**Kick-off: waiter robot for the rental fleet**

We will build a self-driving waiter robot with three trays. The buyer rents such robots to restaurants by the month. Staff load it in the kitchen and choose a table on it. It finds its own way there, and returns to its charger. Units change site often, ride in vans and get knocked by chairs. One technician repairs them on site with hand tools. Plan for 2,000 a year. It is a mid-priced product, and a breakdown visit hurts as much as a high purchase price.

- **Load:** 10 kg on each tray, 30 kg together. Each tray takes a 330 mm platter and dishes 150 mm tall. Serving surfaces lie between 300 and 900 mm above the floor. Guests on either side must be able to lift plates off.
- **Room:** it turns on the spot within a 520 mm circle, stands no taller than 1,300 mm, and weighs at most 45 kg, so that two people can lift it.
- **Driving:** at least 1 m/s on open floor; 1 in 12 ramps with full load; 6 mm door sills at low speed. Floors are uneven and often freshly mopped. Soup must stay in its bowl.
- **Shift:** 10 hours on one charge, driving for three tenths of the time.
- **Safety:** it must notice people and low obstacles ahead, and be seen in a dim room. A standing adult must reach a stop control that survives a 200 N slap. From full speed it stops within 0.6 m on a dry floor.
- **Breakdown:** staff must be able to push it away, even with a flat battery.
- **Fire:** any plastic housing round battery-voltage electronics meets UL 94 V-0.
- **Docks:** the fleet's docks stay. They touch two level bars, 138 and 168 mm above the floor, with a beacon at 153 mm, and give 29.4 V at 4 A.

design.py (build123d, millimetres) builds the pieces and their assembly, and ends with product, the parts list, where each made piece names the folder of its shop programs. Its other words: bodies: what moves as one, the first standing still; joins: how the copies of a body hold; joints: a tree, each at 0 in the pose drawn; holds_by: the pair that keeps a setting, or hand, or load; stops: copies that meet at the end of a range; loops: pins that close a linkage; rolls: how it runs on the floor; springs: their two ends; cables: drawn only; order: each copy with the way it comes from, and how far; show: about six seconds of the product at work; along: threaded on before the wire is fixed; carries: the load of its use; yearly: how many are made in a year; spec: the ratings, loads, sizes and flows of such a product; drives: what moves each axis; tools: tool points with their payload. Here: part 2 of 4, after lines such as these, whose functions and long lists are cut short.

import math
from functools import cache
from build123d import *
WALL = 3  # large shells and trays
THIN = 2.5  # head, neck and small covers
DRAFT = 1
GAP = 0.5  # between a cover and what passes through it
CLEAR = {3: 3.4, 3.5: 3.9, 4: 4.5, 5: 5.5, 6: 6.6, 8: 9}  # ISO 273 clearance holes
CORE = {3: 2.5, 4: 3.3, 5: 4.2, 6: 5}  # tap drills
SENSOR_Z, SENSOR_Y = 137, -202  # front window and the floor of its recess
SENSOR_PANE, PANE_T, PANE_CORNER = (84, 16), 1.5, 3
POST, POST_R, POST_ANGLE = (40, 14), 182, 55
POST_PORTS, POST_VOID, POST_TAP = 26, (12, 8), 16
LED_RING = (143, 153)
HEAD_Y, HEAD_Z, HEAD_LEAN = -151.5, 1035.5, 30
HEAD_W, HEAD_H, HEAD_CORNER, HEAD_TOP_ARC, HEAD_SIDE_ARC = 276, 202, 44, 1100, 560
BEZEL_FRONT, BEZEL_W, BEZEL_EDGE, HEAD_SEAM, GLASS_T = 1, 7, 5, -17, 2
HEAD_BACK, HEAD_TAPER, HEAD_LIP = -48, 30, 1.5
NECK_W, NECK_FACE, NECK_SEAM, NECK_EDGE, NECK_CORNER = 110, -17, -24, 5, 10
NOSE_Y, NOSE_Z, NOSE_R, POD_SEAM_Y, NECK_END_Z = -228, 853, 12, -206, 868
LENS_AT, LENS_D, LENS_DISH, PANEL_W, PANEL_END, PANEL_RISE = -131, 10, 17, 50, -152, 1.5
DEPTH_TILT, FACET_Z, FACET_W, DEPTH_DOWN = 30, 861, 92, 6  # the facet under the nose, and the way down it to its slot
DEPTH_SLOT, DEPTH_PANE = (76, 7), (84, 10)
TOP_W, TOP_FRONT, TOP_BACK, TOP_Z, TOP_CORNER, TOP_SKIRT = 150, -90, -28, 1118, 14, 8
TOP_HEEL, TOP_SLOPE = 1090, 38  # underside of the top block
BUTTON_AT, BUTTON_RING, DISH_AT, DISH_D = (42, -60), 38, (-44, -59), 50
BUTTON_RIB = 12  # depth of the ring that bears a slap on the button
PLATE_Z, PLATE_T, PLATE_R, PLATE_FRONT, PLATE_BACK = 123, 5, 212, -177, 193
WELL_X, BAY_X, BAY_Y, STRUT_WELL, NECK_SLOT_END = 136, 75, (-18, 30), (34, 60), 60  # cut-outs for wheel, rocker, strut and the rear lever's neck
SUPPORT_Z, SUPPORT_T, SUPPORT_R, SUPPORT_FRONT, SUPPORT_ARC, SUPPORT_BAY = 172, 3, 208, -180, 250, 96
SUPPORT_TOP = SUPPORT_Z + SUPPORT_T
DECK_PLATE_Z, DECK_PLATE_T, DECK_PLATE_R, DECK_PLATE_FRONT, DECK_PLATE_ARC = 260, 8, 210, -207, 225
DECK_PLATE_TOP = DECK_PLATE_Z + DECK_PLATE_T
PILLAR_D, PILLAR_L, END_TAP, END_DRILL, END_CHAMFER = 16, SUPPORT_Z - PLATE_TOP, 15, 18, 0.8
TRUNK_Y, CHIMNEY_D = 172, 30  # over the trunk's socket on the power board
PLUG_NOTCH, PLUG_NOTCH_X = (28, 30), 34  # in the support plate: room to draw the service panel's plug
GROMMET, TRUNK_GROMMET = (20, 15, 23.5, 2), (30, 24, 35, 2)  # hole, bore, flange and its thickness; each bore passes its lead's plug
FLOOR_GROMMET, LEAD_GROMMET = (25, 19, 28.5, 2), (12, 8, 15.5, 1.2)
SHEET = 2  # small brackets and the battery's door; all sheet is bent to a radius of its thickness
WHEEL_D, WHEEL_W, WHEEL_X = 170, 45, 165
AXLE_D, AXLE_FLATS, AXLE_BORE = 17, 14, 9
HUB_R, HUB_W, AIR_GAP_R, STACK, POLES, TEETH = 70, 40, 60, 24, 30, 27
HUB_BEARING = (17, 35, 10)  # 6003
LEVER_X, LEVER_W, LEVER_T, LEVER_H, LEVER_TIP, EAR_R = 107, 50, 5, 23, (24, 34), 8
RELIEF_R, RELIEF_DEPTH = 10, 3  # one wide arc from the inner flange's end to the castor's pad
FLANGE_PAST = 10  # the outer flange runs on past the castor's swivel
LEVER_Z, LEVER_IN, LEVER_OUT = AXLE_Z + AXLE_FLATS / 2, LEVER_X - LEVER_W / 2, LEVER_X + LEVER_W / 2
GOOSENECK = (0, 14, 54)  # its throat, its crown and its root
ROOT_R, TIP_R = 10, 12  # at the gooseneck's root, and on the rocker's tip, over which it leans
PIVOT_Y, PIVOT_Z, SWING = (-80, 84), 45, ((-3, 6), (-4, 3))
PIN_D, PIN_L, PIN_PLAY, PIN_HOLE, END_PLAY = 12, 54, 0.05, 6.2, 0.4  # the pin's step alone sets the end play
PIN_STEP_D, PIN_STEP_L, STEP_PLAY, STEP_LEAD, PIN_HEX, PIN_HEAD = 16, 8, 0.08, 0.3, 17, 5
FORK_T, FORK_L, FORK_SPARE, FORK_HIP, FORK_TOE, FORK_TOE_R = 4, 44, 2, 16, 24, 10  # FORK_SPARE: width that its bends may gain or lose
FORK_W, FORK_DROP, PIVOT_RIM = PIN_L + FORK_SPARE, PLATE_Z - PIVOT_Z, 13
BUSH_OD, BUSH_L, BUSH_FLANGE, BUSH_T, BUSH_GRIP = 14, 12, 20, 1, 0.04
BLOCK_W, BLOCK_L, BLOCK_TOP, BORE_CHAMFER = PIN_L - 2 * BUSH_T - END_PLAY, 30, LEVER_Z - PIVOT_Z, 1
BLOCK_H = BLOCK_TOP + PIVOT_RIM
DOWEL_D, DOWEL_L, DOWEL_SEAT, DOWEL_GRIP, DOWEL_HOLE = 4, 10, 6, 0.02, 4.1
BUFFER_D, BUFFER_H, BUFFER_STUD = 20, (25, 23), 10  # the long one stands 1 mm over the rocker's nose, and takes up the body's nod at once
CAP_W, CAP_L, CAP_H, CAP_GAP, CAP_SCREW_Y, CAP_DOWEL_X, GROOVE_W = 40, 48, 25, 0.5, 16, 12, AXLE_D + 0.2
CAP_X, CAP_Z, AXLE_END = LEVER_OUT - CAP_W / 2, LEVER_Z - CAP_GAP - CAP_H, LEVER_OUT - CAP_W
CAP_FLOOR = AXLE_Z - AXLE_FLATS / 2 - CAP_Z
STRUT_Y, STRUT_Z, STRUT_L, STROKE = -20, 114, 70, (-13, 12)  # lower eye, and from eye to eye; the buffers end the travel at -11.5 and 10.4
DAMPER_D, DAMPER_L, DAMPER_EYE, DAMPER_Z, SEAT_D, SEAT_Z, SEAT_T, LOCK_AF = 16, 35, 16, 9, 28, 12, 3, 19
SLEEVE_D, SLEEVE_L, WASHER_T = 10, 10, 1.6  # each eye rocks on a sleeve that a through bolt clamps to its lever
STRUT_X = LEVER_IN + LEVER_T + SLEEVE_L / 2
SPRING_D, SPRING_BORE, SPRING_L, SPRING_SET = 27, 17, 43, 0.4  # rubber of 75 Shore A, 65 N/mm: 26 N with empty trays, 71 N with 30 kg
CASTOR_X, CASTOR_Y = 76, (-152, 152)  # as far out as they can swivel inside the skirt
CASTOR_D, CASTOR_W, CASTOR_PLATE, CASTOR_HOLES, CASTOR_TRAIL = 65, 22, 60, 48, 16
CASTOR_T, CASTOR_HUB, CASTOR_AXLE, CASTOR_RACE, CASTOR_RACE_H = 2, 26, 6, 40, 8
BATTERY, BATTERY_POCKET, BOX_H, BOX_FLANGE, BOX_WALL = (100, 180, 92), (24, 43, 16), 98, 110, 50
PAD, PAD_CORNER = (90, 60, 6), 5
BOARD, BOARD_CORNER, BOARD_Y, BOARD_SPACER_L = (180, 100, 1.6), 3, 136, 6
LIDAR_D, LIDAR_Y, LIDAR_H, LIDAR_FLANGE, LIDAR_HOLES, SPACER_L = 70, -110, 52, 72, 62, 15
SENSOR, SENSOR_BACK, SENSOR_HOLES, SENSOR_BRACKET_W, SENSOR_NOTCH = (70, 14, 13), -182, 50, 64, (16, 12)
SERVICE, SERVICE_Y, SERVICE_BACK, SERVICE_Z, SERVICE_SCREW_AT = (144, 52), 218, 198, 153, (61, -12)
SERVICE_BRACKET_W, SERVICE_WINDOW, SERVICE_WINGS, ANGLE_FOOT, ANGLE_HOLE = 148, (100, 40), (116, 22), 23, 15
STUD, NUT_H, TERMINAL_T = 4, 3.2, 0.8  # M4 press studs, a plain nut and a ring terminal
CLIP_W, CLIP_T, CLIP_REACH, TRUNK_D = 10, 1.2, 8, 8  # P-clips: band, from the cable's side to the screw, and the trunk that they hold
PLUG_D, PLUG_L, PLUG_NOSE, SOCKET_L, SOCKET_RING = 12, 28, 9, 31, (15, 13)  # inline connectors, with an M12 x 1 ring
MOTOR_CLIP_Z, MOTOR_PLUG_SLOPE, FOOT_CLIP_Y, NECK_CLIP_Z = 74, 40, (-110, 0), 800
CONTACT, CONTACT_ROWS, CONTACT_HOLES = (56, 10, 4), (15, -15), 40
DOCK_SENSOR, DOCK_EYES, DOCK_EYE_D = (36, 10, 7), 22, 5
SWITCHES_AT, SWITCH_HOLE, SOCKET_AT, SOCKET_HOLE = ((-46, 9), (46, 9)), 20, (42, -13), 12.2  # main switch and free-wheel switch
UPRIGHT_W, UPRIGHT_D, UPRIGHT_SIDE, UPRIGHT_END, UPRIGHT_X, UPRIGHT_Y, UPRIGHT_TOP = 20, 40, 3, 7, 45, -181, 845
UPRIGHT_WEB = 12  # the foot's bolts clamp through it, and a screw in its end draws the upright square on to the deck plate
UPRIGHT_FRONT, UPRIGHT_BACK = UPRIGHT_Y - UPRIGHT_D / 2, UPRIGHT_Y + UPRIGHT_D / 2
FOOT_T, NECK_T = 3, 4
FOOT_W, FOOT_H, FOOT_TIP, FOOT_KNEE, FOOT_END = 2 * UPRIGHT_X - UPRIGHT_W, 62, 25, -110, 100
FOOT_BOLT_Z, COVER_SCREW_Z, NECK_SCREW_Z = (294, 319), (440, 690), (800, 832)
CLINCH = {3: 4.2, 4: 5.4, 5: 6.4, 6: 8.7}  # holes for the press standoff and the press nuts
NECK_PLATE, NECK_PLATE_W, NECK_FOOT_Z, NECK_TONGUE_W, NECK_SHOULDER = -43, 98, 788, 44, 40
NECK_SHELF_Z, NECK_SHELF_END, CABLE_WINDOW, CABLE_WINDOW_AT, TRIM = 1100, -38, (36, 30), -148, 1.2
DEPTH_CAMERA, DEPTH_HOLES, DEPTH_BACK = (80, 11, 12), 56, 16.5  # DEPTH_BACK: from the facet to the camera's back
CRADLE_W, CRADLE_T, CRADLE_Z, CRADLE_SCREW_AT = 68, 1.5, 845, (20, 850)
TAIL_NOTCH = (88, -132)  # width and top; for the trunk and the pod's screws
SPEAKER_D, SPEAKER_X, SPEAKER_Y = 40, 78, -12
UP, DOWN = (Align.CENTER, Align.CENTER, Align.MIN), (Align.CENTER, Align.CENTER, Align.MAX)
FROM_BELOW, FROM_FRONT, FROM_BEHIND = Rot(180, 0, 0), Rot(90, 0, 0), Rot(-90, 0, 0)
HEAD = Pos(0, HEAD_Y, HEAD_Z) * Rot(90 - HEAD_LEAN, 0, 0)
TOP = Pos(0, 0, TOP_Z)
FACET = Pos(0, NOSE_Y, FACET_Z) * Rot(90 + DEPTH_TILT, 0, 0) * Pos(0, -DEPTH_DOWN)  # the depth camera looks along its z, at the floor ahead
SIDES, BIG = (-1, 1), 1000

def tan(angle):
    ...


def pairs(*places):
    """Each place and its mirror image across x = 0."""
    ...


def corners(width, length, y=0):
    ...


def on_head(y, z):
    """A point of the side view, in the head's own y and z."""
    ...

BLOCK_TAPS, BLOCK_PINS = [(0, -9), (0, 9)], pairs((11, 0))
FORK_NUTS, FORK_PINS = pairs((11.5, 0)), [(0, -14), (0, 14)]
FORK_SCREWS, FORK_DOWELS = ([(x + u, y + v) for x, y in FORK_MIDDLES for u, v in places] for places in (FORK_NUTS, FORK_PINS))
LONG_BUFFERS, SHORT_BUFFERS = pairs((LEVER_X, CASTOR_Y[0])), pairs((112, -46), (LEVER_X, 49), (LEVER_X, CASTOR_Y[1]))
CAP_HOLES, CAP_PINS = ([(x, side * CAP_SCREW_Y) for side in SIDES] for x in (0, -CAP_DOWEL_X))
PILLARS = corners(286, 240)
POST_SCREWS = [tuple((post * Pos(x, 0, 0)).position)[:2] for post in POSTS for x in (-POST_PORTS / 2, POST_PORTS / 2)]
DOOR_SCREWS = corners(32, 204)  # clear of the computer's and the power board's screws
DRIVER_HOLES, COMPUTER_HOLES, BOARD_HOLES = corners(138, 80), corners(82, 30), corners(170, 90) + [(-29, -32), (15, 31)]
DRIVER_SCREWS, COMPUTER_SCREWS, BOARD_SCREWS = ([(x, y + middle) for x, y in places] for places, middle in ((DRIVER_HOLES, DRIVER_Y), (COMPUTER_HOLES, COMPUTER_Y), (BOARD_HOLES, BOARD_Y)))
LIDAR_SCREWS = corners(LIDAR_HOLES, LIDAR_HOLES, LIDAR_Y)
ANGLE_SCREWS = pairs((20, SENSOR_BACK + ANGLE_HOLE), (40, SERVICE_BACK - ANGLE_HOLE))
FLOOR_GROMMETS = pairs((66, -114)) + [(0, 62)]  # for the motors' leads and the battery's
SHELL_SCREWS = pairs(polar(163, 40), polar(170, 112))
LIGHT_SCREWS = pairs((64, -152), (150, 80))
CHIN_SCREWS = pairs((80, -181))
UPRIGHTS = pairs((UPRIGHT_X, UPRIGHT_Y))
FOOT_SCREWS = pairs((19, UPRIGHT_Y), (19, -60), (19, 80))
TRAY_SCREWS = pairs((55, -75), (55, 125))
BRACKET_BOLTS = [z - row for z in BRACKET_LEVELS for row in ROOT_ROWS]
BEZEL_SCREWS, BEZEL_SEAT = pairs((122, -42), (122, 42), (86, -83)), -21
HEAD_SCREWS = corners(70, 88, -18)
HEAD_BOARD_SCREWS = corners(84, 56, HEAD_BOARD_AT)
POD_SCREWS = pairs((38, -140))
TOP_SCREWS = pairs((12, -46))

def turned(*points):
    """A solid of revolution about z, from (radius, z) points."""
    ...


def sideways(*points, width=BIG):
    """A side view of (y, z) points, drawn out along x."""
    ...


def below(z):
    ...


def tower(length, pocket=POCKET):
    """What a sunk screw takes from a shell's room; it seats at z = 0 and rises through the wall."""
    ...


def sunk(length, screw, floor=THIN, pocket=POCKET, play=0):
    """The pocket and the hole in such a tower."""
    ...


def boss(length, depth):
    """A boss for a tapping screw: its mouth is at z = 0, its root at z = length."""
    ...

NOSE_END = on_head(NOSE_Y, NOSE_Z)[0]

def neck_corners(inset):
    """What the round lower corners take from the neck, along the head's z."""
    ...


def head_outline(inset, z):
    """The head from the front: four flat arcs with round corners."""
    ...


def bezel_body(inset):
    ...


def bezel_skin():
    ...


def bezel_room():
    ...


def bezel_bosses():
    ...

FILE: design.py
def make_bezel():
    with BuildPart() as bezel:
        add(bezel_skin())
        add(bezel_room(), mode=Mode.SUBTRACT)
        add(bezel_bosses())
    return bezel.part


def top_outline(inset, z, front=TOP_FRONT, corner=6):
    """The top block from above."""
    half = lambda y: TOP_W / 2 - inset - (y - TOP_FRONT) * tan(1.5 * DRAFT)
    back = TOP_BACK - inset
    with BuildSketch(Plane.XY.offset(z)) as outline:
        Polygon((-half(front), front + inset), (half(front), front + inset), (half(back), back), (-half(back), back), align=None)
        fillet(outline.vertices().group_by(Axis.Y)[-1], TOP_CORNER - inset)
        fillet(outline.vertices().group_by(Axis.Y)[0], corner - inset)
    return outline.sketch


@cache
def head_dome(inset):
    """The back of the head."""
    slope = math.degrees(math.atan2(HEAD_TAPER, HEAD_SEAM - HEAD_BACK - HEAD_LIP))
    knee = HEAD_SEAM - HEAD_LIP + inset * tan(slope / 2)
    with BuildPart() as dome:
        extrude(head_outline(inset + (HEAD_SEAM - knee) * tan(DRAFT), knee), HEAD_BACK + inset - knee, taper=slope)
        fillet(dome.edges().group_by(Axis.Z)[0], 12 - inset)
        extrude(head_outline(inset - inset * tan(DRAFT), HEAD_SEAM + inset), knee - HEAD_SEAM - inset, taper=DRAFT)
    return dome.part


@cache
def head_tail(inset):
    """The back and the sides of the neck."""
    with BuildPart() as tail:
        with BuildSketch(Plane.XZ.offset(50)) as section:
            half, deep = NECK_W / 2 - inset, HEAD_BACK + inset
            Polygon((-half, HEAD_SEAM + inset / 2), (-half + 0.5, deep), (half - 0.5, deep), (half, HEAD_SEAM + inset / 2), align=None)
            fillet(section.vertices().group_by(Axis.Y)[0], NECK_EDGE - inset)
        extrude(amount=-NOSE_END - 50 + inset)
    return tail.part


@cache
def head_wedge(inset):
    """The top block under its lid."""
    with BuildPart() as wedge:
        extrude(top_outline(inset, TOP_Z - TOP_SKIRT + inset, -150, TOP_CORNER), -150)
        split(bisect_by=Plane((0, TOP_BACK, TOP_HEEL), z_dir=(0, -tan(TOP_SLOPE), 1)).offset(inset))
        under = wedge.faces().filter_by(lambda f: f.normal_at().Z < -0.5)[0]
        fillet(under.edges(), 5 - inset)
    return HEAD.inverse() * wedge.part


@cache
def head_shell_skin():
    with BuildPart() as skin:
        add(head_wedge(0))
        add(below(HEAD_SEAM), mode=Mode.INTERSECT)
        add(head_dome(0))
        add(head_tail(0))
        add(HEAD.inverse() * below(NECK_END_Z), mode=Mode.SUBTRACT)
        with BuildSketch(Plane.XY.offset(HEAD_BACK - 1)):
            with Locations((0, TAIL_NOTCH[1])):
                RectangleRounded(TAIL_NOTCH[0], 80, 4, align=(Align.CENTER, Align.MAX))
        extrude(amount=2 * THIN, taper=3, mode=Mode.SUBTRACT)
        with Locations(*[Pos(x, y, BEZEL_SEAT) * FROM_BELOW for x, y in BEZEL_SCREWS]):
            add(sunk(BEZEL_SEAT - HEAD_BACK, 3.5, WALL, 8), mode=Mode.SUBTRACT)
        with Locations(*[Pos(x, y, NECK_PLATE) * FROM_BELOW for x, y in HEAD_SCREWS]):
            add(sunk(6, 4), mode=Mode.SUBTRACT)
        with BuildSketch(Plane.XY.offset(HEAD_BACK - 1)):  # speaker grilles
            with Locations(*pairs((SPEAKER_X, SPEAKER_Y))):
                with GridLocations(5.5, 0, 5, 1):
                    SlotOverall(24, 2.6, rotation=90)
        extrude(amount=2 * THIN, taper=3, mode=Mode.SUBTRACT)
    return skin.part


POD_SEAM = [on_head(POD_SEAM_Y, z) for z in (820, 960)]


@cache
def head_shell_room():
    (y0, z0), (y1, z1) = POD_SEAM
    chin = 1.2 - HEAD_H / 2
    with BuildPart() as room:
        add(head_wedge(THIN))
        add(head_dome(THIN))
        add(head_tail(THIN))
        add(sideways((-BIG / 2, HEAD_SEAM), (BIG / 2, HEAD_SEAM), (BIG / 2, 100), (-BIG / 2, 100)))
        add(sideways((-BIG / 2, NECK_SEAM), (chin, NECK_SEAM), (chin + 0.2, 0), (-BIG / 2, 0), width=NECK_W + 1))
        add(sideways((y0, z0), (y1, z1), (y0, z1), width=NECK_W + 2))
        add(HEAD.inverse() * sideways((-BIG / 4, TOP_Z - TOP_SKIRT), (BIG / 4, TOP_Z - TOP_SKIRT), (BIG / 4, TOP_Z + 200), (-BIG / 4, TOP_Z + 200), width=TOP_W + GAP))
        with Locations(*[Pos(x, y, BEZEL_SEAT) * FROM_BELOW for x, y in BEZEL_SCREWS]):
            add(tower(BEZEL_SEAT - HEAD_BACK, 8), mode=Mode.SUBTRACT)
        with Locations(*[Pos(x, y, NECK_PLATE) * FROM_BELOW for x, y in HEAD_SCREWS]):
            add(tower(4), mode=Mode.SUBTRACT)
        with Locations(*[(x, y, HEAD_BACK + 1) for x, y in pairs((SPEAKER_X, SPEAKER_Y))]):  # the speakers' seats
            r = SPEAKER_D / 2
            add(turned((r - 2.4, 0), (r + 1.8, 0), (r + 1.6, THIN + 2), (r + 0.3, THIN + 2), (r + 0.2, THIN), (r - 2.2, THIN)), mode=Mode.SUBTRACT)
    return room.part


def make_head_shell():
    with BuildPart() as shell:
        add(head_shell_skin())
        add(head_shell_room(), mode=Mode.SUBTRACT)
    return shell.part


@cache
def top_lid_skin():
    """The lid of the top block; its top is at z = 0."""
    with BuildPart() as skin:
        extrude(top_outline(0, -TOP_SKIRT), TOP_SKIRT, taper=2 * DRAFT)
        fillet(skin.edges().group_by(Axis.Z)[-1].filter_by(lambda e: e.center().Y > TOP_FRONT - 1), 1.5)
        with Locations(BUTTON_AT):  # guard ring and 16 mm panel hole of the stop button
            r = BUTTON_RING / 2
            add(turned((r - 4, 0), (r, 0), (r - 1, 2.5), (r - 3, 2.5)))
            Cylinder(8.1, 4 * THIN, mode=Mode.SUBTRACT)
        with Locations(DISH_AT):  # the upward camera looks out of a shallow dish
            add(turned((0, -4), (LENS_D / 2 + 2, -4), (LENS_D / 2 + 2, -1.3), (DISH_D / 2 - 1, -0.6), (DISH_D / 2, 0.1), (0, 0.1)), mode=Mode.SUBTRACT)
    return skin.part


@cache
def top_lid_room():
    with BuildPart() as room:
        extrude(top_outline(THIN, -TOP_SKIRT), TOP_SKIRT - THIN, taper=2 * DRAFT)
        add(TOP.inverse() * HEAD * bezel_body(-0.2))
        add(sideways((TOP_FRONT - 5, -TOP_SKIRT - 1), (TOP_FRONT + 3.6, -TOP_SKIRT - 1), (TOP_FRONT + 3.3, -5.2), (TOP_FRONT - 5, -5.2)))
        add(below(-TOP_SKIRT))
    return room.part


@cache
def top_lid_bosses():
    length, r = TOP_Z - NECK_SHELF_Z - NECK_T, BUTTON_RING / 2 - 3
    with BuildPart() as bosses:
        with Locations(*[(x, y, -length) for x, y in TOP_SCREWS]):
            add(boss(length - 1, length - THIN - 0.2))
        with Locations(BUTTON_AT):
            add(turned((r - 0.8, -1), (r - 0.6, -BUTTON_RIB), (r + 0.6, -BUTTON_RIB), (r + 0.8, -1)))
    return bosses.part


def make_top_lid():
    with BuildPart() as lid:
        add(top_lid_skin())
        add(top_lid_room(), mode=Mode.SUBTRACT)
        add(top_lid_bosses())
    return lid.part


@cache
def pod_body(inset):
    """The face of the neck, with its nose."""
    face, nose_top = NECK_FACE - inset, NOSE_Y + inset
    end, top, back = NOSE_END + inset, -HEAD_H / 2 + 10 + inset, HEAD_BACK - 8 - inset
    (y0, z0), (y1, z1) = on_head(nose_top, NOSE_Z), on_head(nose_top, NOSE_Z + 10)
    nose_y = lambda z: y0 + (z - z0) * (y1 - y0) / (z1 - z0)
    nose_z = z0 + (end - y0) * (z1 - z0) / (y1 - y0)
    with BuildPart() as body:
        with BuildSketch(Plane.YZ) as side:
            Polygon((top, back), (top, face), (nose_y(face), face), (end, nose_z), (end - (nose_z - back) * tan(DRAFT), back), align=None)
            fillet(side.vertices().sort_by_distance((nose_y(face), face, 0))[0], NOSE_R - inset)
            fillet(side.vertices().sort_by_distance((end, nose_z, 0))[0], 3.5 - inset)
        extrude(amount=NECK_W / 2 - inset, both=True)
        draft(body.faces().filter_by(Axis.X), Plane.XY.offset(NECK_SEAM), DRAFT)
        rims = [e for f in body.faces().filter_by(lambda f: abs(f.normal_at().X) > 0.9) for e in f.edges()]
        fillet([e for e in rims if e.center().Z > back + 1 and e.center().Y < top - 1], 3.2 - inset)
        add(neck_corners(inset), mode=Mode.SUBTRACT)
    return body.part


POD_FACET = HEAD.inverse() * FACET


def pod_recess(inset):
    """The facet under the nose lies sunk between two cheeks."""
    with BuildPart() as recess:
        with BuildSketch(Plane(POD_FACET).offset(-inset)):
            Rectangle(FACET_W - 2 * THIN + 2 * inset, 40)
        extrude(amount=10, taper=-25)
    return recess.part


def depth_slot(side):
    """The depth camera's slot is parted aslant: the outer (1) and the inner (-1) half of the mould each form one lip, and it needs no slide."""
    half = DEPTH_SLOT[1] / 2
    beyond = ((-half, 0.5), (half, 0.5)) if side > 0 else ((-half, -THIN - 0.5), (half, -THIN - 0.5))
    return POD_FACET * sideways(*[(half, 0), (-half, -THIN), *beyond][::-side], width=DEPTH_SLOT[0])


@cache
def pod_skin():
    with BuildPart() as skin:
        add(pod_body(0))
        with BuildSketch(Plane.XY.offset(NECK_FACE)):  # raised panel round the lens
            with Locations((0, PANEL_END)):
                RectangleRounded(PANEL_W, 80, 7, align=(Align.CENTER, Align.MIN))
        extrude(amount=PANEL_RISE, taper=35)
        extrude(head_outline(-0.8, NECK_FACE + 4), NECK_SEAM - NECK_FACE - 6, taper=DRAFT, mode=Mode.SUBTRACT)  # it ends under the bezel, clear of its gate
        with Locations((0, LENS_AT, NECK_FACE + PANEL_RISE)):
            add(turned((0, -6), (LENS_D / 2, -6), (LENS_D / 2, -2), (LENS_DISH / 2, 0.1), (0, 0.1)), mode=Mode.SUBTRACT)
        add(pod_recess(0), mode=Mode.SUBTRACT)
        add(depth_slot(1), mode=Mode.SUBTRACT)
    return skin.part


@cache
def pod_room():
    (y0, z0), (y1, z1) = POD_SEAM
    knee = y0 + (NECK_SEAM - z0) * (y1 - y0) / (z1 - z0)
    with BuildPart() as room:
        add(pod_body(THIN))
        add(pod_recess(THIN), mode=Mode.SUBTRACT)
        add(depth_slot(-1))
        add(sideways((y0, z0), (knee, NECK_SEAM), (0, NECK_SEAM), (0, -200), (y0, -200)))
    return room.part


@cache
def pod_bosses():
    seat = NECK_PLATE + NECK_T
    with BuildPart() as bosses:
        with Locations(*[(x, y, seat) for x, y in POD_SCREWS]):
            add(boss(NECK_FACE - 1 - seat, NECK_FACE - THIN - 0.5 - seat))
    return bosses.part


def make_camera_pod():
    with BuildPart() as pod:
        add(pod_skin())
        add(pod_room(), mode=Mode.SUBTRACT)
        add(pod_bosses())
    return pod.part


# ---------------------------------------------------------------- service panel at the back of the base

SERVICE_DEPTH = SERVICE_Y - SERVICE_BACK
CONTACT_STUDS = pairs(*[(CONTACT_HOLES / 2, y) for y in CONTACT_ROWS])
SERVICE_SCREWS = pairs(SERVICE_SCREW_AT)


def service_body(inset):
    with BuildPart() as body:
        with BuildSketch(Plane.XY.offset(-SERVICE_DEPTH)):
            RectangleRounded(SERVICE[0] - 2 * inset, SERVICE[1] - 2 * inset, 8 - inset)
        extrude(amount=SERVICE_DEPTH - inset, taper=DRAFT)
        fillet(body.edges().group_by(Axis.Z)[-1], 4 - inset)
    return body.part


@cache
def service_skin():
    with BuildPart() as skin:
        add(service_body(0))
        for at, d in (*((at, SWITCH_HOLE) for at in SWITCHES_AT), (SOCKET_AT, SOCKET_HOLE), *((at, CLEAR[4]) for at in CONTACT_STUDS), *((at, DOCK_EYE_D + 0.4) for at in pairs((DOCK_EYES / 2, 0)))):
            with Locations(at):
                Cylinder(d / 2, 4 * THIN, mode=Mode.SUBTRACT)
        with Locations(*[(x, y, -SERVICE_DEPTH) for x, y in SERVICE_SCREWS]):
            add(sunk(SERVICE_DEPTH + 1, 4), mode=Mode.SUBTRACT)
    return skin.part


@cache
def service_room():
    with BuildPart() as room:
        add(service_body(THIN))
        with Locations(*[(x, y, -SERVICE_DEPTH) for x, y in SERVICE_SCREWS]):
            add(tower(SERVICE_DEPTH), mode=Mode.SUBTRACT)
        add(below(-SERVICE_DEPTH))
    return room.part


def make_service_panel():
    with BuildPart() as panel:
        add(service_skin())
        add(service_room(), mode=Mode.SUBTRACT)
    return panel.part


# ---------------------------------------------------------------- chassis plates, all; a tapped hole is drawn at its thread's size


def holes(*groups):
    """A sketch of round holes, from (diameter, places)."""
    with BuildSketch() as sketch:
        for d, places in groups:
            with Locations(*places):
                Circle(d / 2)
    return sketch.sketch


def bent(points, t):
    """The side of a bent sheet, from the corners of its middle line; it is bent to a radius of its thickness."""
    line = [Vector(p) for p in points]
    normals = [(b - a).normalized().rotate(Axis.Z, 90) for a, b in zip(line, line[1:])]
    mitres = [normals[0], *[(a + b) / (1 + a.dot(b)) for a, b in zip(normals, normals[1:])], normals[-1]]
    left, right = ([p + m * side * t / 2 for p, m in zip(line, mitres)] for side in (1, -1))
    with BuildSketch() as side_view:
        Polygon(*right, *left[::-1], align=None)
        for k, (a, b) in enumerate(zip(normals, normals[1:]), 1):
            inner, outer = (left[k], right[k]) if a.cross(b).Z > 0 else (right[k], left[k])
            fillet(side_view.vertices().sort_by_distance(inner)[0], t)
            fillet(side_view.vertices().sort_by_distance(outer)[0], 2 * t)
    return side_view.sketch


BOTTOM_TAPPED = {6: LONG_BUFFERS + SHORT_BUFFERS, 4: DOOR_SCREWS + DRIVER_SCREWS + COMPUTER_SCREWS + ANGLE_SCREWS, 3: BOARD_SCREWS}
SUPPORT_TAPPED = {3: LIDAR_SCREWS}
DECK_TAPPED = {5: TRAY_SCREWS, 4: LIGHT_SCREWS}
DECK_DRILLED = {CLEAR[5]: FOOT_SCREWS, CLEAR[3.5]: CHIN_SCREWS}


def patch(x0, x1, y0, y1):
    """A rectangle between two places across and two along."""
    return Pos((x0 + x1) / 2, (y0 + y1) / 2) * Face.make_rect(abs(x1 - x0), abs(y1 - y0))


def make_bottom_plate():
    with BuildPart() as plate:
        with BuildSketch():
            Circle(PLATE_R)
            add(patch(-PLATE_R, PLATE_R, PLATE_FRONT, PLATE_BACK), mode=Mode.INTERSECT)
            with BuildSketch(mode=Mode.SUBTRACT) as wells:
                for side in SIDES:
                    add(patch(side * WELL_X, side * (PLATE_R + 10), -WHEEL_D / 2 - 4, WHEEL_D / 2 + 4))
                    add(patch(side * BAY_X, side * WELL_X, *BAY_Y))
                    add(patch(side * BAY_X, side * (LEVER_IN + LEVER_T + 3), BAY_Y[1], NECK_SLOT_END))
                fillet(wells.vertices(), 4)
                with Locations(*pairs((STRUT_X, BAY_Y[0] + 5))):
                    RectangleRounded(*STRUT_WELL, 16)
            add(holes((CLEAR[6], PILLARS + FORK_SCREWS), (DOWEL_HOLE, FORK_DOWELS), (FLOOR_GROMMET[0], FLOOR_GROMMETS), *BOTTOM_TAPPED.items()), mode=Mode.SUBTRACT)
        extrude(amount=PLATE_T)
    return plate.part


def make_support_plate():
    wheel_out = WHEEL_X + WHEEL_W / 2 + 4
    with BuildPart() as plate:
        with BuildSketch():
            Circle(SUPPORT_R)
            with Locations((0, SUPPORT_FRONT + SUPPORT_ARC)):
                Circle(SUPPORT_ARC, mode=Mode.INTERSECT)
            add(patch(-SUPPORT_R, SUPPORT_R, PLATE_BACK, BIG), mode=Mode.SUBTRACT)
            with Locations(*pairs(((BAY_X + wheel_out) / 2, 0))):
                RectangleRounded(wheel_out - BAY_X, SUPPORT_BAY, 6, mode=Mode.SUBTRACT)
            with Locations((PLUG_NOTCH_X, PLATE_BACK)):
                RectangleRounded(PLUG_NOTCH[0], 2 * PLUG_NOTCH[1], 4, mode=Mode.SUBTRACT)
            add(holes((CLEAR[6], PILLARS + POST_SCREWS), (CLINCH[4], SHELL_SCREWS), (GROMMET[0], [(0, LIDAR_Y)]), (TRUNK_GROMMET[0], [(0, TRUNK_Y)]), *SUPPORT_TAPPED.items()), mode=Mode.SUBTRACT)
        extrude(amount=SUPPORT_T)
    return plate.part


LIGHT_LEAD = (0, LED_RING[0] - 10)


def make_deck_plate():
    with BuildPart() as plate:
        with BuildSketch():
            Circle(DECK_PLATE_R)
            with Locations((0, DECK_PLATE_FRONT + DECK_PLATE_ARC)):
                Circle(DECK_PLATE_ARC, mode=Mode.INTERSECT)
            add(holes((CLEAR[6], POST_SCREWS + UPRIGHTS), (CHIMNEY_D, [(0, TRUNK_Y)]), (LEAD_GROMMET[0], [LIGHT_LEAD]), *DECK_DRILLED.items(), *DECK_TAPPED.items()), mode=Mode.SUBTRACT)
        extrude(amount=DECK_PLATE_T)
    return plate.part


BOX_SIDE, BOX_END = (size / 2 + 1.5 + SHEET / 2 for size in BATTERY[:2])  # middles of the walls round the battery


def make_battery_door():
    """The pan that holds the battery against its pad under the bottom plate."""
    low, high = SHEET / 2, BOX_H - SHEET / 2
    with BuildPart() as door:
        extrude(Plane.YZ * bent([(-BOX_FLANGE, low), (-BOX_END, low), (-BOX_END, high), (BOX_END, high), (BOX_END, low), (BOX_FLANGE, low)], SHEET), BOX_SIDE - 1.5 * SHEET, both=True)
        extrude(holes((CLEAR[4], DOOR_SCREWS)), SHEET, mode=Mode.SUBTRACT)
        extrude(Plane.XZ * bent([(-BOX_SIDE, BOX_H - BOX_WALL), (-BOX_SIDE, high), (BOX_SIDE, high), (BOX_SIDE, BOX_H - BOX_WALL)], SHEET), BOX_END - 2 * SHEET, both=True)
    return door.part


ANGLE_Z = PLATE_Z - SHEET


def angle_bracket(width, top, screws):
    """An angle with its back at y = 0 and its foot toward +y, under the bottom plate."""
    with BuildPart() as angle:
        extrude(Plane.YZ * bent([(ANGLE_FOOT, SHEET / 2), (SHEET / 2, SHEET / 2), (SHEET / 2, top - ANGLE_Z)], SHEET), width / 2, both=True)
        fillet(angle.edges().filter_by(Axis.Y).group_by(Axis.Z)[-1] + angle.edges().filter_by(Axis.Z).group_by(Axis.Y)[-1], 4)
        extrude(holes((CLEAR[4], [(x, ANGLE_HOLE) for x, _ in screws])), SHEET, mode=Mode.SUBTRACT)
    return angle.part


def make_sensor_bracket():
    top = SENSOR_Z + SENSOR[1] / 2
    with BuildPart() as bracket:
        add(angle_bracket(SENSOR_BRACKET_W, top, ANGLE_SCREWS[:2]))
        with BuildSketch(Plane.XZ):
            with Locations((0, top - ANGLE_Z)):  # open notch for the sensor's plug
                RectangleRounded(SENSOR_NOTCH[0], 2 * SENSOR_NOTCH[1], 3)
            add(holes((CLEAR[3], pairs((SENSOR_HOLES / 2, SENSOR_Z - ANGLE_Z)))))
        extrude(amount=-SHEET, mode=Mode.SUBTRACT)
    return bracket.part


def make_service_bracket():
    middle = SERVICE_Z - ANGLE_Z
    with BuildPart() as bracket:
        add(angle_bracket(SERVICE_BRACKET_W, SERVICE_Z + SERVICE[1] / 2 + 2, ANGLE_SCREWS[2:]))
        with BuildSketch(Plane.XZ) as window:
            with Locations((0, middle + SERVICE_WINDOW[1] / 2)):
                for size in (SERVICE_WINDOW, SERVICE_WINGS):
                    Rectangle(*size, align=(Align.CENTER, Align.MAX))
            fillet(window.vertices(), 4)
            add(holes((CLINCH[4], [(x, middle + y) for x, y in SERVICE_SCREWS])))
        extrude(amount=-SHEET, mode=Mode.SUBTRACT)
    return bracket.part


TRUNK_STUD_X, PLUG_STUD_X = (d / 2 + CLIP_REACH for d in (TRUNK_D, PLUG_D))
FOOT_STUDS = [(TRUNK_STUD_X, y) for y in FOOT_CLIP_Y]


def make_column_foot():
    """A channel between the uprights: it stiffens the deck plate, and the trunk lies in it."""
    wall, front = (FOOT_W - FOOT_T) / 2, UPRIGHT_FRONT + 4
    with BuildPart() as foot:
        extrude(Plane.XZ.offset(-front) * bent([(-wall, FOOT_H), (-wall, FOOT_T / 2), (wall, FOOT_T / 2), (wall, FOOT_H)], FOOT_T), FOOT_END - front, dir=(0, 1, 0))
        add(sideways((FOOT_KNEE, FOOT_H), (FOOT_END, FOOT_TIP), (FOOT_END, FOOT_H)), mode=Mode.SUBTRACT)
        extrude(holes((CLINCH[5], FOOT_SCREWS), (STUD, FOOT_STUDS)), FOOT_T, mode=Mode.SUBTRACT)
        extrude(Plane.YZ * holes((CLEAR[8], [(UPRIGHT_Y, z - DECK_PLATE_TOP) for z in FOOT_BOLT_Z])), FOOT_W, both=True, mode=Mode.SUBTRACT)
    return foot.part


def make_neck_bracket():
    """It rises from the uprights, leans back through neck and head, and ends in a shelf under the top lid."""
    middle = NECK_PLATE + NECK_T / 2
    leg, shelf = UPRIGHT_FRONT - NECK_T / 2, NECK_SHELF_Z + NECK_T / 2
    start = (HEAD * Pos(0, 0, middle)).position
    knee, elbow = (leg, start.Z + (leg - start.Y) / tan(HEAD_LEAN)), (start.Y + (shelf - start.Z) * tan(HEAD_LEAN), shelf)
    wide = 2 * UPRIGHT_X + UPRIGHT_W
    with BuildPart() as bracket:
        extrude(Plane.YZ * bent([on_head(*p) for p in ((leg, NECK_FOOT_Z), knee, elbow, (NECK_SHELF_END, shelf))], NECK_T), wide / 2, both=True)
        with BuildSketch(Plane(HEAD.inverse() * Pos(0, leg, 0) * FROM_FRONT)):
            for side in (-1, 1):
                Polygon(*[(side * x, z) for x, z in ((wide / 2, UPRIGHT_TOP - 6), (wide / 2, UPRIGHT_TOP + 40), (NECK_PLATE_W / 2, UPRIGHT_TOP + 40), (NECK_PLATE_W / 2, UPRIGHT_TOP))[::side]], align=None)
            add(holes((CLEAR[5], pairs(*[(UPRIGHT_X, z) for z in NECK_SCREW_Z])), (CLEAR[3], pairs(CRADLE_SCREW_AT)), (STUD, [(-PLUG_STUD_X, NECK_CLIP_Z)])))
        extrude(amount=2 * NECK_T, both=True, mode=Mode.SUBTRACT)
        with BuildSketch(Plane.XY.offset(middle)):
            low = on_head(*knee)[0]
            for side in (-1, 1):
                Polygon(*[(side * x, y) for x, y in ((wide / 2, low), (wide / 2, BIG / 4), (NECK_TONGUE_W / 2, BIG / 4), (NECK_TONGUE_W / 2, NECK_SHOULDER + 10), (NECK_PLATE_W / 2, NECK_SHOULDER), (NECK_PLATE_W / 2, low))[::side]], align=None)
        extrude(amount=40, both=True, mode=Mode.SUBTRACT)
        with BuildSketch(Plane.XY.offset(middle)):
            with Locations((0, CABLE_WINDOW_AT)):
                RectangleRounded(*CABLE_WINDOW, 8)
            add(holes((4, HEAD_SCREWS), (CLINCH[3], HEAD_BOARD_SCREWS), (CLEAR[3.5], POD_SCREWS)))
        extrude(amount=NECK_T, both=True, mode=Mode.SUBTRACT)
        extrude(HEAD.inverse() * Pos(0, 0, shelf) * holes((CLEAR[3.5], TOP_SCREWS)), NECK_T, both=True, mode=Mode.SUBTRACT)
    return bracket.part


LEG_FRONT = UPRIGHT_FRONT - NECK_T
CRADLE, DEPTH_SEAT = Pos(0, LEG_FRONT, CRADLE_Z), FACET * Pos(0, 0, -DEPTH_BACK)


def make_camera_cradle():
    """It stands on the neck bracket's leg and tilts the depth camera toward the floor; its origin is on its lower edge, at the back."""
    seat = CRADLE.inverse() * DEPTH_SEAT
    top = (seat * Pos(0, DEPTH_CAMERA[1] / 2, -CRADLE_T / 2)).position
    knee = top.Z + (top.Y + CRADLE_T / 2) / tan(DEPTH_TILT)
    with BuildPart() as cradle:
        extrude(Plane.YZ * bent([(-CRADLE_T / 2, 0), (-CRADLE_T / 2, knee), (top.Y, top.Z)], CRADLE_T), CRADLE_W / 2, both=True)
        extrude(Plane.XZ * holes((CLINCH[3], pairs((CRADLE_SCREW_AT[0], CRADLE_SCREW_AT[1] - CRADLE_Z)))), CRADLE_T, mode=Mode.SUBTRACT)
        extrude(seat * holes((CLEAR[3], pairs((DEPTH_HOLES / 2, 0)))), -CRADLE_T, mode=Mode.SUBTRACT)
    return cradle.part


def make_dock_contact():
    with BuildPart() as contact:
        with BuildSketch():
            SlotOverall(*CONTACT[:2])
            add(holes((STUD, pairs((CONTACT_HOLES / 2, 0)))), mode=Mode.SUBTRACT)
        extrude(amount=CONTACT[2])
    return contact.part


def pane(size):
    with BuildPart() as window:
        with BuildSketch():
            RectangleRounded(*size, PANE_CORNER)
        extrude(amount=-PANE_T)
    return window.part


def make_base_window():
    return pane(SENSOR_PANE)


def make_pod_window():
    return pane(DEPTH_PANE)


def make_battery_pad():
    with BuildPart() as pad:
        with BuildSketch():
            RectangleRounded(*PAD[:2], PAD_CORNER)
        extrude(amount=PAD[2])
    return pad.part


def make_power_board():
    with BuildPart() as board:
        with BuildSketch():
            RectangleRounded(*BOARD[:2], BOARD_CORNER)
            add(holes((3.2, BOARD_HOLES)), mode=Mode.SUBTRACT)
        extrude(amount=BOARD[2])
    return board.part

# ---------------------------------------------------------------- posts, pillars and uprights


def post_section():
    with BuildSketch() as section:
        SlotOverall(*POST)
        RectangleRounded(*POST_VOID, 2, mode=Mode.SUBTRACT)
        add(holes((CORE[6], pairs((POST_PORTS / 2, 0)))), mode=Mode.SUBTRACT)
    return section.sketch


POST_L = DECK_PLATE_Z - SUPPORT_TOP


def make_post():
    with BuildPart() as post:
        extrude(post_section(), POST_L)
        with Locations(*[Pos(x, 0, z) * turn for x, _ in pairs((POST_PORTS / 2, 0)) for z, turn in ((0, FROM_BELOW), (POST_L, Rot()))]):
            Cylinder(3, POST_TAP, align=DOWN, mode=Mode.SUBTRACT)  # M6
    return post.part


def upright_section():
    with BuildSketch() as section:
        RectangleRounded(UPRIGHT_W, UPRIGHT_D, 1)
        void = (UPRIGHT_D - UPRIGHT_WEB) / 2 - UPRIGHT_END
        with GridLocations(0, UPRIGHT_WEB + void, 1, 2):
            RectangleRounded(UPRIGHT_W - 2 * UPRIGHT_SIDE, void, 1.5, mode=Mode.SUBTRACT)
    return section.sketch


def make_upright():
    heights = lambda zs: [(0, z - DECK_PLATE_TOP) for z in zs]
    with BuildPart() as upright:
        extrude(upright_section(), UPRIGHT_TOP - DECK_PLATE_TOP)
        extrude(Plane.YZ * holes((CLEAR[8], heights(FOOT_BOLT_Z))), UPRIGHT_W, both=True, mode=Mode.SUBTRACT)
        extrude(Plane.XZ * holes((CLEAR[6], heights(BRACKET_BOLTS))), UPRIGHT_D, both=True, mode=Mode.SUBTRACT)
        for side, zs in ((-1, NECK_SCREW_Z), (1, COVER_SCREW_Z)):
            extrude(Plane.XZ.offset(-side * UPRIGHT_D / 2) * holes((5, heights(zs))), UPRIGHT_END, dir=(0, -side, 0), mode=Mode.SUBTRACT)  # M5
        add(FROM_BELOW * tapped(6, END_TAP, END_DRILL), mode=Mode.SUBTRACT)
    return upright.part


def tapped(size, depth, drilled):
    """A blind tapped hole, down from z = 0."""
    core = CORE[size] / 2
    return turned((0, 0), (size / 2, 0), (size / 2, -depth), (core, -depth), (core, -drilled), (0, -drilled - core / tan(70)))


def round_spacer(d, length):
    with BuildPart() as rod:
        Cylinder(d / 2, length, align=UP)
        chamfer(rod.edges().filter_by(GeomType.CIRCLE), END_CHAMFER)
        with Locations(FROM_BELOW, Pos(0, 0, length)):
            add(tapped(6, END_TAP, END_DRILL), mode=Mode.SUBTRACT)
    return rod.part


def make_pillar():
    return round_spacer(PILLAR_D, PILLAR_L)


# ---------------------------------------------------------------- suspension

ROCKER, REAR_LEVER = 0, 1
LEVER_FLAT, CASTOR_PAD = LEVER_W / 2 - 2 * LEVER_T, CASTOR_PLATE / 2 + 1  # half the web between its bends, and half the castor's pad
EYE_Z = (STRUT_Z - LEVER_Z, STRUT_Z + STRUT_L - LEVER_Z)


def flange(kind, end):
    """A flange from the side, from the lever's tip to end."""
    return patch(LEVER_TIP[kind], end, 0, LEVER_H)


def strut_flange(kind, end):
    """The inner flange carries one of the strut's eyes: the rocker's on an ear, the rear lever's on a gooseneck."""
    eye, (throat, crown, root), tip = EYE_Z[kind], GOOSENECK, LEVER_TIP[kind]
    with BuildSketch() as outline:
        add(flange(kind, end))
        if kind == REAR_LEVER:
            with BuildSketch() as neck:
                Polygon((tip, 2 * LEVER_T), (root, LEVER_H), (crown, eye + EAR_R), (STRUT_Y, eye + EAR_R), (STRUT_Y, eye - EAR_R), (throat, eye - EAR_R), align=None)
                fillet(neck.vertices().sort_by_distance((crown, eye + EAR_R, 0))[0], 2 * EAR_R)
                fillet(neck.vertices().sort_by_distance((throat, eye - EAR_R, 0))[0], EAR_R)
            fillet(outline.vertices().sort_by_distance((root, LEVER_H, 0))[0], ROOT_R)
        else:
            fillet(outline.vertices().sort_by_distance((tip, LEVER_H, 0))[0], TIP_R)
        with Locations((STRUT_Y, eye)):
            Circle(EAR_R)
    return outline.sketch


def lever_holes(kind):
    """What is drilled in a left lever after bending: mouth, way, size and depth. A size that has a core drill is a thread."""
    web = [(6, corners(CASTOR_HOLES, CASTOR_HOLES), CASTOR_X, CASTOR_Y[kind]), (CLEAR[6], BLOCK_TAPS, LEVER_X, PIVOT_Y[kind]), (DOWEL_HOLE, BLOCK_PINS, LEVER_X, PIVOT_Y[kind])]
    if kind == ROCKER:
        web += [(6, CAP_HOLES, CAP_X, 0), (DOWEL_HOLE, CAP_PINS, CAP_X, 0)]
    eye = ((-LEVER_W / 2, STRUT_Y, EYE_Z[kind]), (1, 0, 0), PIN_HOLE, LEVER_T)
    return [eye, *[((x - LEVER_X + u, y + v, 0), (0, 0, 1), d, LEVER_T) for d, places, x, y in web for u, v in places]]


@cache
def lever(kind):
    """A left lever: a channel whose web widens to the castor's pad. Its origin is under the web's middle, on the line of the drive wheels."""
    tip, castor, way = LEVER_TIP[kind], CASTOR_Y[kind], SIDES[kind]
    near, far = castor - way * CASTOR_PAD, castor + way * CASTOR_PAD
    inboard, outboard = (CASTOR_X - LEVER_X + side * CASTOR_PAD for side in SIDES)
    relief_x, relief_y = RELIEF_DEPTH - LEVER_FLAT - RELIEF_R, near - way * RELIEF_R
    inner_end = relief_y - way * math.sqrt(RELIEF_R**2 - (RELIEF_R - RELIEF_DEPTH) ** 2)
    outer_end = castor + way * FLANGE_PAST
    wall = (LEVER_W - LEVER_T) / 2
    with BuildPart() as part:
        extrude(Plane.YZ.offset(-LEVER_FLAT) * strut_flange(kind, inner_end), 2 * LEVER_T, dir=(-1, 0, 0))
        extrude(Plane.YZ.offset(LEVER_FLAT) * flange(kind, outer_end), 2 * LEVER_T, dir=(1, 0, 0))
        extrude(Plane.XZ * bent([(-wall, BIG), (-wall, LEVER_T / 2), (wall, LEVER_T / 2), (wall, BIG)], LEVER_T), BIG, both=True, mode=Mode.INTERSECT)
        with BuildSketch() as web:
            Polygon(*[(-LEVER_FLAT, tip), (LEVER_FLAT, tip), (LEVER_FLAT, outer_end), (outboard, far), (inboard, far), (inboard, near), (relief_x, near), (-LEVER_FLAT, inner_end)][::way], align=None)
            fillet(web.vertices().group_by(Axis.X)[0] + [web.vertices().sort_by_distance((outboard, far, 0))[0]], 6)
            with Locations((relief_x, relief_y)):
                Circle(RELIEF_R, mode=Mode.SUBTRACT)
        extrude(amount=LEVER_T)
        for mouth, along, d, depth in lever_holes(kind):
            with Locations(Plane(mouth, z_dir=along)):
                Cylinder(d / 2, depth, align=UP, mode=Mode.SUBTRACT)
    return part.part


def mirrored(part):
    with BuildPart() as image:
        add(part)
        mirror(about=Plane.YZ, mode=Mode.REPLACE)
    return image.part


def make_left_rocker():
    return lever(ROCKER)


def make_right_rocker():
    return mirrored(lever(ROCKER))


def make_left_rear_lever():
    return lever(REAR_LEVER)


def make_right_rear_lever():
    return mirrored(lever(REAR_LEVER))


def make_pivot_pin():
    """Its end, at z = 0, is screwed against the fork's outer leg; its step slides in the inner leg, and a spanner holds its head."""
    shank, step, head = (PIN_D - PIN_PLAY) / 2, (PIN_STEP_D - STEP_PLAY) / 2, PIN_L + PIN_STEP_L
    with BuildPart() as pin:
        with BuildSketch(Plane.XY.offset(head)):
            RegularPolygon(PIN_HEX / 2, 6, major_radius=False)
        extrude(amount=PIN_HEAD)
        add(turned((0, 0), (shank - END_CHAMFER, 0), (shank, END_CHAMFER), (shank, PIN_L), (step - STEP_LEAD, PIN_L), (step, PIN_L + STEP_LEAD), (step, head), (0, head)))
        add(FROM_BELOW * tapped(6, END_TAP, END_DRILL), mode=Mode.SUBTRACT)
    return pin.part


def fork_holes():
    """A fork's holes: mouth, way and size. The first two are bored in line after bending."""
    leg, down = FORK_W / 2 + FORK_T, (0, 0, -1)
    legs = [((-leg, 0, -FORK_DROP), (1, 0, 0), PIN_STEP_D), ((leg, 0, -FORK_DROP), (-1, 0, 0), PIN_HOLE), ((-leg, 0, MOTOR_CLIP_Z - PLATE_Z), (1, 0, 0), 4)]
    return legs + [((x, y, 0), down, d) for d, places in ((CLINCH[6], FORK_NUTS), (DOWEL_D - DOWEL_GRIP, FORK_PINS)) for x, y in places]


def make_pivot_fork():
    """It hangs under the bottom plate, astride a lever, on two dowels and two screws; its outer leg is toward +x."""
    wall, toe = (FORK_W + FORK_T) / 2, -FORK_DROP - PIVOT_RIM
    with BuildPart() as fork:
        extrude(Plane.XZ * bent([(-wall, toe), (-wall, -FORK_T / 2), (wall, -FORK_T / 2), (wall, toe)], FORK_T), FORK_L / 2, both=True)
        with BuildSketch(Plane.YZ) as leg:
            half = [(FORK_TOE / 2, toe), (FORK_L / 2, -FORK_HIP), (FORK_L / 2, 0)]
            Polygon(*half, *[(-y, z) for y, z in half[::-1]], align=None)
            fillet(leg.vertices().group_by(Axis.Y)[0], FORK_TOE_R)
        extrude(amount=FORK_W, both=True, mode=Mode.INTERSECT)
        for mouth, along, d in fork_holes():
            with Locations(Plane(mouth, z_dir=along)):
                Cylinder(d / 2, FORK_T, align=UP, mode=Mode.SUBTRACT)
    return fork.part


DOWEL_CORE, DOWEL_DRILL, DOWEL_REAM = 3.8, DOWEL_SEAT + 3, DOWEL_SEAT + 1


def dowel_seat():
    """A blind reamed hole, down from z = 0."""
    r, core = (DOWEL_D - DOWEL_GRIP) / 2, DOWEL_CORE / 2
    return turned((0, 0), (r, 0), (r, -DOWEL_REAM), (core, -DOWEL_REAM), (core, -DOWEL_DRILL), (0, -DOWEL_DRILL - core / tan(70)))


def make_pivot_block():
    """It hangs under a lever's web on two dowels and two screws; the pivot's axis is x."""
    with BuildPart() as block:
        with Locations((0, 0, BLOCK_TOP)):
            Box(BLOCK_W, BLOCK_L, BLOCK_H, align=DOWN)
        with Locations(Plane.YZ):
            Hole(BUSH_OD / 2)  # H7, for the bushes
        chamfer(block.edges().filter_by(GeomType.CIRCLE), BORE_CHAMFER)
        for cutter, places in ((tapped(6, END_TAP, END_DRILL), BLOCK_TAPS), (dowel_seat(), BLOCK_PINS)):
            with Locations(*[(x, y, BLOCK_TOP) for x, y in places]):
                add(cutter, mode=Mode.SUBTRACT)
    return block.part


def make_axle_cap():
    """It clamps the axle's flats under the rocker; the axle's shoulder bears on its outer face."""
    with BuildPart() as cap:
        Box(CAP_W, CAP_L, CAP_H, align=UP)
        with Locations((0, 0, CAP_FLOOR)):
            Box(CAP_W, GROOVE_W, CAP_H, align=UP, mode=Mode.SUBTRACT)
        with Locations(*CAP_HOLES):
            Hole(CLEAR[6] / 2)
        with Locations(*[(x, y, CAP_H) for x, y in CAP_PINS]):
            add(dowel_seat(), mode=Mode.SUBTRACT)
    return cap.part


def ring(bore, outside, z0, z1):
    return turned((bore / 2, z0), (outside / 2, z0), (outside / 2, z1), (bore / 2, z1))


def make_spring():
    """A rubber sleeve round the damper, which keeps it in place when the rod's cup lifts off."""
    bore, outside, high = SPRING_BORE / 2, SPRING_D / 2, SPRING_L + SPRING_SET
    draft = high * tan(DRAFT / 2)
    return turned((bore + draft / 2, 0), (outside + draft / 2, 0), (outside - draft / 2, high), (bore - draft / 2, high))


# ---------------------------------------------------------------- bought: damper and buffers; the damper's lower eye is at its origin

SPRING_Z, DAMPER_BORE, DAMPER_ROD, PISTON_H, ROD_THREAD = SEAT_Z + SEAT_T, 12, 6, 4, 6
PISTON_Z, CUP_Z = DAMPER_Z + 2 - STROKE[0], SPRING_Z + SPRING_L


def damper_eye(z, stem):
    """An eye on its sleeve, with a stem of that length along z."""
    with BuildPart() as eye:
        with Locations(Plane.YZ):
            Cylinder(DAMPER_EYE / 2, SLEEVE_L - 0.3)
        Cylinder(4.5, abs(stem), align=UP if stem > 0 else DOWN)
        with Locations(Plane.YZ):
            Hole(SLEEVE_D / 2 + 0.05)
    return Pos(0, 0, z) * eye.part


def make_damper_body():
    with BuildPart() as body:
        with Locations((0, 0, DAMPER_Z)):
            Cylinder(DAMPER_D / 2, DAMPER_L, align=UP)
        chamfer(body.edges().filter_by(GeomType.CIRCLE), 0.6)
        add(damper_eye(0, DAMPER_Z))
        with Locations((0, 0, PISTON_Z + STROKE[0])):
            Cylinder(DAMPER_BORE / 2, PISTON_H + STROKE[1] - STROKE[0], align=UP, mode=Mode.SUBTRACT)
            Cylinder(DAMPER_ROD / 2 + 0.05, DAMPER_L, align=UP, mode=Mode.SUBTRACT)
    return body.part


def make_damper_rod():
    piston, rod, end = DAMPER_BORE / 2 - 0.05, DAMPER_ROD / 2, CUP_Z + ROD_THREAD
    return turned((0, PISTON_Z), (piston, PISTON_Z), (piston, PISTON_Z + PISTON_H), (rod, PISTON_Z + PISTON_H), (rod, end), (0, end))


def make_damper_head():
    """Upper eye and spring cup in one; it is screwed home on the rod once the spring is on."""
    with BuildPart() as head:
        add(damper_eye(STRUT_L, CUP_Z - STRUT_L))
        with Locations((0, 0, CUP_Z)):
            Cylinder(SEAT_D / 2, 2, align=UP)
            Cylinder(DAMPER_ROD / 2, ROD_THREAD, align=UP, mode=Mode.SUBTRACT)
    return head.part


def make_damper_collar():
    """The spring's lower seat; it is screwed along the damper until the empty robot stands level."""
    return ring(DAMPER_D, SEAT_D, 0, SEAT_T)


def make_collar_nut():
    """It locks the collar."""
    return panel_nut(DAMPER_D, LOCK_AF, SEAT_T)


@cache
def make_buffer(high):
    with BuildPart() as buffer:
        Cylinder(BUFFER_D / 2, high, align=DOWN)
        fillet(buffer.edges().group_by(Axis.Z)[0], 0.3)
        Cylinder(3, BUFFER_STUD, align=UP)
        chamfer(buffer.edges().group_by(Axis.Z)[-1], 0.6)
    return buffer.part


# ---------------------------------------------------------------- bought: hub wheel; z points outward from the wheel's middle

HUB_FACE = LEVER_OUT - WHEEL_X  # the shoulder of the axle
HUB_IN, HUB_OUT = -HUB_W / 2, HUB_W / 2
BEARING_AT = (HUB_IN - 1, HUB_OUT - HUB_BEARING[2])
SEAL = (17, 30, 5)


def make_hub_axle():
    with BuildPart() as axle:
        end = AXLE_END - WHEEL_X
        with Locations((0, 0, end)):
            Cylinder(AXLE_D / 2, HUB_OUT - 0.5 - end, align=UP)
        chamfer(axle.edges().filter_by(GeomType.CIRCLE), 0.8)
        with Locations(*[(side * (AXLE_FLATS + AXLE_D) / 2, 0, HUB_FACE) for side in (-1, 1)]):
            Box(AXLE_D, AXLE_D, HUB_W, align=DOWN, mode=Mode.SUBTRACT)
        Cylinder(AXLE_BORE / 2, -end, align=DOWN, mode=Mode.SUBTRACT)  # the leads leave here
    return axle.part


def make_hub_stator():
    yoke = AIR_GAP_R - 16
    with BuildPart() as stator:
        with BuildSketch():
            Circle(AIR_GAP_R)
            Circle(yoke - 6, mode=Mode.SUBTRACT)
            with PolarLocations(AIR_GAP_R, TEETH):
                Rectangle(5, 2.5, mode=Mode.SUBTRACT)
        extrude(amount=STACK / 2, both=True)
        add(ring(AXLE_D, 2 * yoke - 11, -3, 3))
        add(ring(AXLE_D, 22, BEARING_AT[0] + HUB_BEARING[2], BEARING_AT[1]))
    return stator.part


def make_hub_winding():
    """The coils' ends on one side of the stator."""
    with BuildPart() as winding:
        with BuildSketch():
            with PolarLocations(AIR_GAP_R - 9, TEETH):
                RectangleRounded(12, 9, 2.5)
        extrude(amount=3.5)
        add(ring(2 * AIR_GAP_R - 32, 2 * AIR_GAP_R - 26, 0, 1.5))
    return winding.part


def make_hub_magnets():
    with BuildPart() as magnets:
        add(ring(2 * AIR_GAP_R + 1, 2 * AIR_GAP_R + 11, -STACK / 2, STACK / 2))
        with PolarLocations(AIR_GAP_R, POLES):
            Box(6, 1.2, STACK, mode=Mode.SUBTRACT)
    return magnets.part


def make_hub_rim():
    inside, seat = AIR_GAP_R + 5.5, HUB_BEARING[1] / 2
    return turned((0, HUB_OUT + 4), (26, HUB_OUT + 4), (40, HUB_OUT), (HUB_R, HUB_OUT), (HUB_R, HUB_IN), (inside, HUB_IN), (inside, HUB_OUT - 3), (seat + 5, HUB_OUT - 3), (seat + 4, BEARING_AT[1]), (seat, BEARING_AT[1]), (seat, HUB_OUT), (seat - 2, HUB_OUT), (seat - 2, HUB_OUT + 1), (0, HUB_OUT + 1))


def make_hub_cover():
    inside, seat, face = AIR_GAP_R + 5.5, HUB_BEARING[1] / 2, BEARING_AT[0] - SEAL[2] - 1
    top = BEARING_AT[0] + HUB_BEARING[2]
    with BuildPart() as cover:
        add(turned((SEAL[1] / 2, face), (24, face), (34, HUB_IN - 3), (HUB_R, HUB_IN - 3), (HUB_R, HUB_IN), (inside, HUB_IN), (inside, HUB_IN + 2), (inside - 3, HUB_IN + 2), (inside - 3, HUB_IN), (seat + 5, HUB_IN), (seat + 4, top), (seat, top), (seat, BEARING_AT[0]), (SEAL[1] / 2, BEARING_AT[0])))
        with Locations((0, 0, HUB_IN - 3)):
            with PolarLocations(HUB_R - 4, 6):
                Cylinder(3.3, 2, align=DOWN)  # screw heads
    return cover.part


def make_hub_seal():
    shaft, seat, top = SEAL[0] / 2, SEAL[1] / 2, BEARING_AT[0] - 1
    return turned((shaft - 0.7, top - 2), (shaft + 1, top - SEAL[2]), (seat, top - SEAL[2]), (seat, top), (seat - 2, top), (seat - 2, top - 3), (shaft + 2, top - 3), (shaft + 2, top - 0.5), (shaft + 0.5, top - 0.5))


def make_hub_encoder():
    with BuildPart() as encoder:
        add(ring(26, 72, -4.6, -3))
        with Locations((0, 0, -4.6)):
            with PolarLocations(29, 3, angular_range=60):
                Box(4, 4, 2, align=DOWN)  # Hall sensors
            with Locations((-18, 0)):
                Box(6, 8, 3, align=DOWN)  # reading head
    return encoder.part


def make_bearing_inner():
    return ring(HUB_BEARING[0], 22.8, 0, HUB_BEARING[2])


def make_bearing_outer():
    return ring(23, HUB_BEARING[1], 0, HUB_BEARING[2])


def make_tyre():
    with BuildPart() as tyre:
        add(ring(2 * HUB_R, WHEEL_D, -WHEEL_W / 2, WHEEL_W / 2))
        fillet(tyre.edges().filter_by(GeomType.CIRCLE).group_by(SortBy.RADIUS)[-1], 12)
        for z in (-8, 6):
            add(ring(WHEEL_D - 4, WHEEL_D + 1, z, z + 2), mode=Mode.SUBTRACT)
    return tyre.part


# ---------------------------------------------------------------- bought: castor, bush, cable fittings

CASTOR_CROWN, CASTOR_AXLE_Z = -CASTOR_T - CASTOR_RACE_H, CASTOR_D / 2 - LEVER_Z
CASTOR_HUB_AT = Location((-CASTOR_TRAIL, 0, CASTOR_AXLE_Z), (90, 0, 0))


def make_castor_plate():
    floor = CASTOR_CROWN - CASTOR_T
    with BuildPart() as plate:
        Box(CASTOR_PLATE, CASTOR_PLATE, CASTOR_T, align=DOWN)
        fillet(plate.edges().filter_by(Axis.Z), 5)
        with GridLocations(CASTOR_HOLES, CASTOR_HOLES, 2, 2):
            Hole(3.1)
        add(turned((0, -CASTOR_T), (14.4, -CASTOR_T), (18.4, -5.6), (4, -5.6), (4, floor - 0.2), (5.8, floor - 0.2), (3.6, floor - 2), (0, floor - 2)))  # upper race and king pin
    return plate.part


def make_castor_fork():
    with BuildPart() as fork:
        with BuildSketch(Plane.YZ):
            with Locations((0, CASTOR_CROWN - LEVER_Z)):
                RectangleRounded(CASTOR_HUB + 2 * CASTOR_T, 2 * LEVER_Z, 2.5 * CASTOR_T)
                RectangleRounded(CASTOR_HUB, 2 * LEVER_Z - 2 * CASTOR_T, 1.5 * CASTOR_T, mode=Mode.SUBTRACT)
        extrude(amount=2 * CASTOR_D, both=True)
        with BuildSketch(Plane.XZ):
            with Locations((-CASTOR_TRAIL, CASTOR_AXLE_Z)):
                Circle(1.3 * CASTOR_AXLE)
            with Locations((0, CASTOR_CROWN - CASTOR_RACE_H / 2)):
                Rectangle(CASTOR_RACE, CASTOR_RACE_H)
            make_hull()
        extrude(amount=CASTOR_D, both=True, mode=Mode.INTERSECT)
        with Locations((0, 0, CASTOR_CROWN)):
            Cone(CASTOR_RACE / 2, 18.4, CASTOR_RACE_H / 2, align=UP)  # lower race
            Cylinder(4.1, 3 * CASTOR_RACE_H, mode=Mode.SUBTRACT)
        with Locations(CASTOR_HUB_AT):
            Cylinder(CASTOR_AXLE / 2, CASTOR_HUB + 2 * CASTOR_T + 9)
        for side in (-1, 1):  # bolt head and nut
            with BuildSketch(Plane((-CASTOR_TRAIL, side * (CASTOR_HUB / 2 + CASTOR_T), CASTOR_AXLE_Z), (1, 0, 0), (0, side, 0))):
                RegularPolygon(4.8, 6, major_radius=False)
            extrude(amount=3.9)
    return fork.part


def make_castor_wheel():
    with BuildPart() as wheel:
        with Locations(CASTOR_HUB_AT):
            Cylinder(CASTOR_D / 2, CASTOR_W)
        fillet(wheel.edges().filter_by(GeomType.CIRCLE), 3)
        with Locations(CASTOR_HUB_AT * Pos(0, 0, CASTOR_W / 2), CASTOR_HUB_AT * Pos(0, 0, -CASTOR_W / 2)):
            Cylinder(0.33 * CASTOR_D, 0.6 * CASTOR_W, mode=Mode.SUBTRACT)
        with Locations(CASTOR_HUB_AT):
            Cylinder(7.4, CASTOR_HUB - 0.4)
            Hole(CASTOR_AXLE / 2 + 0.1)
    return wheel.part
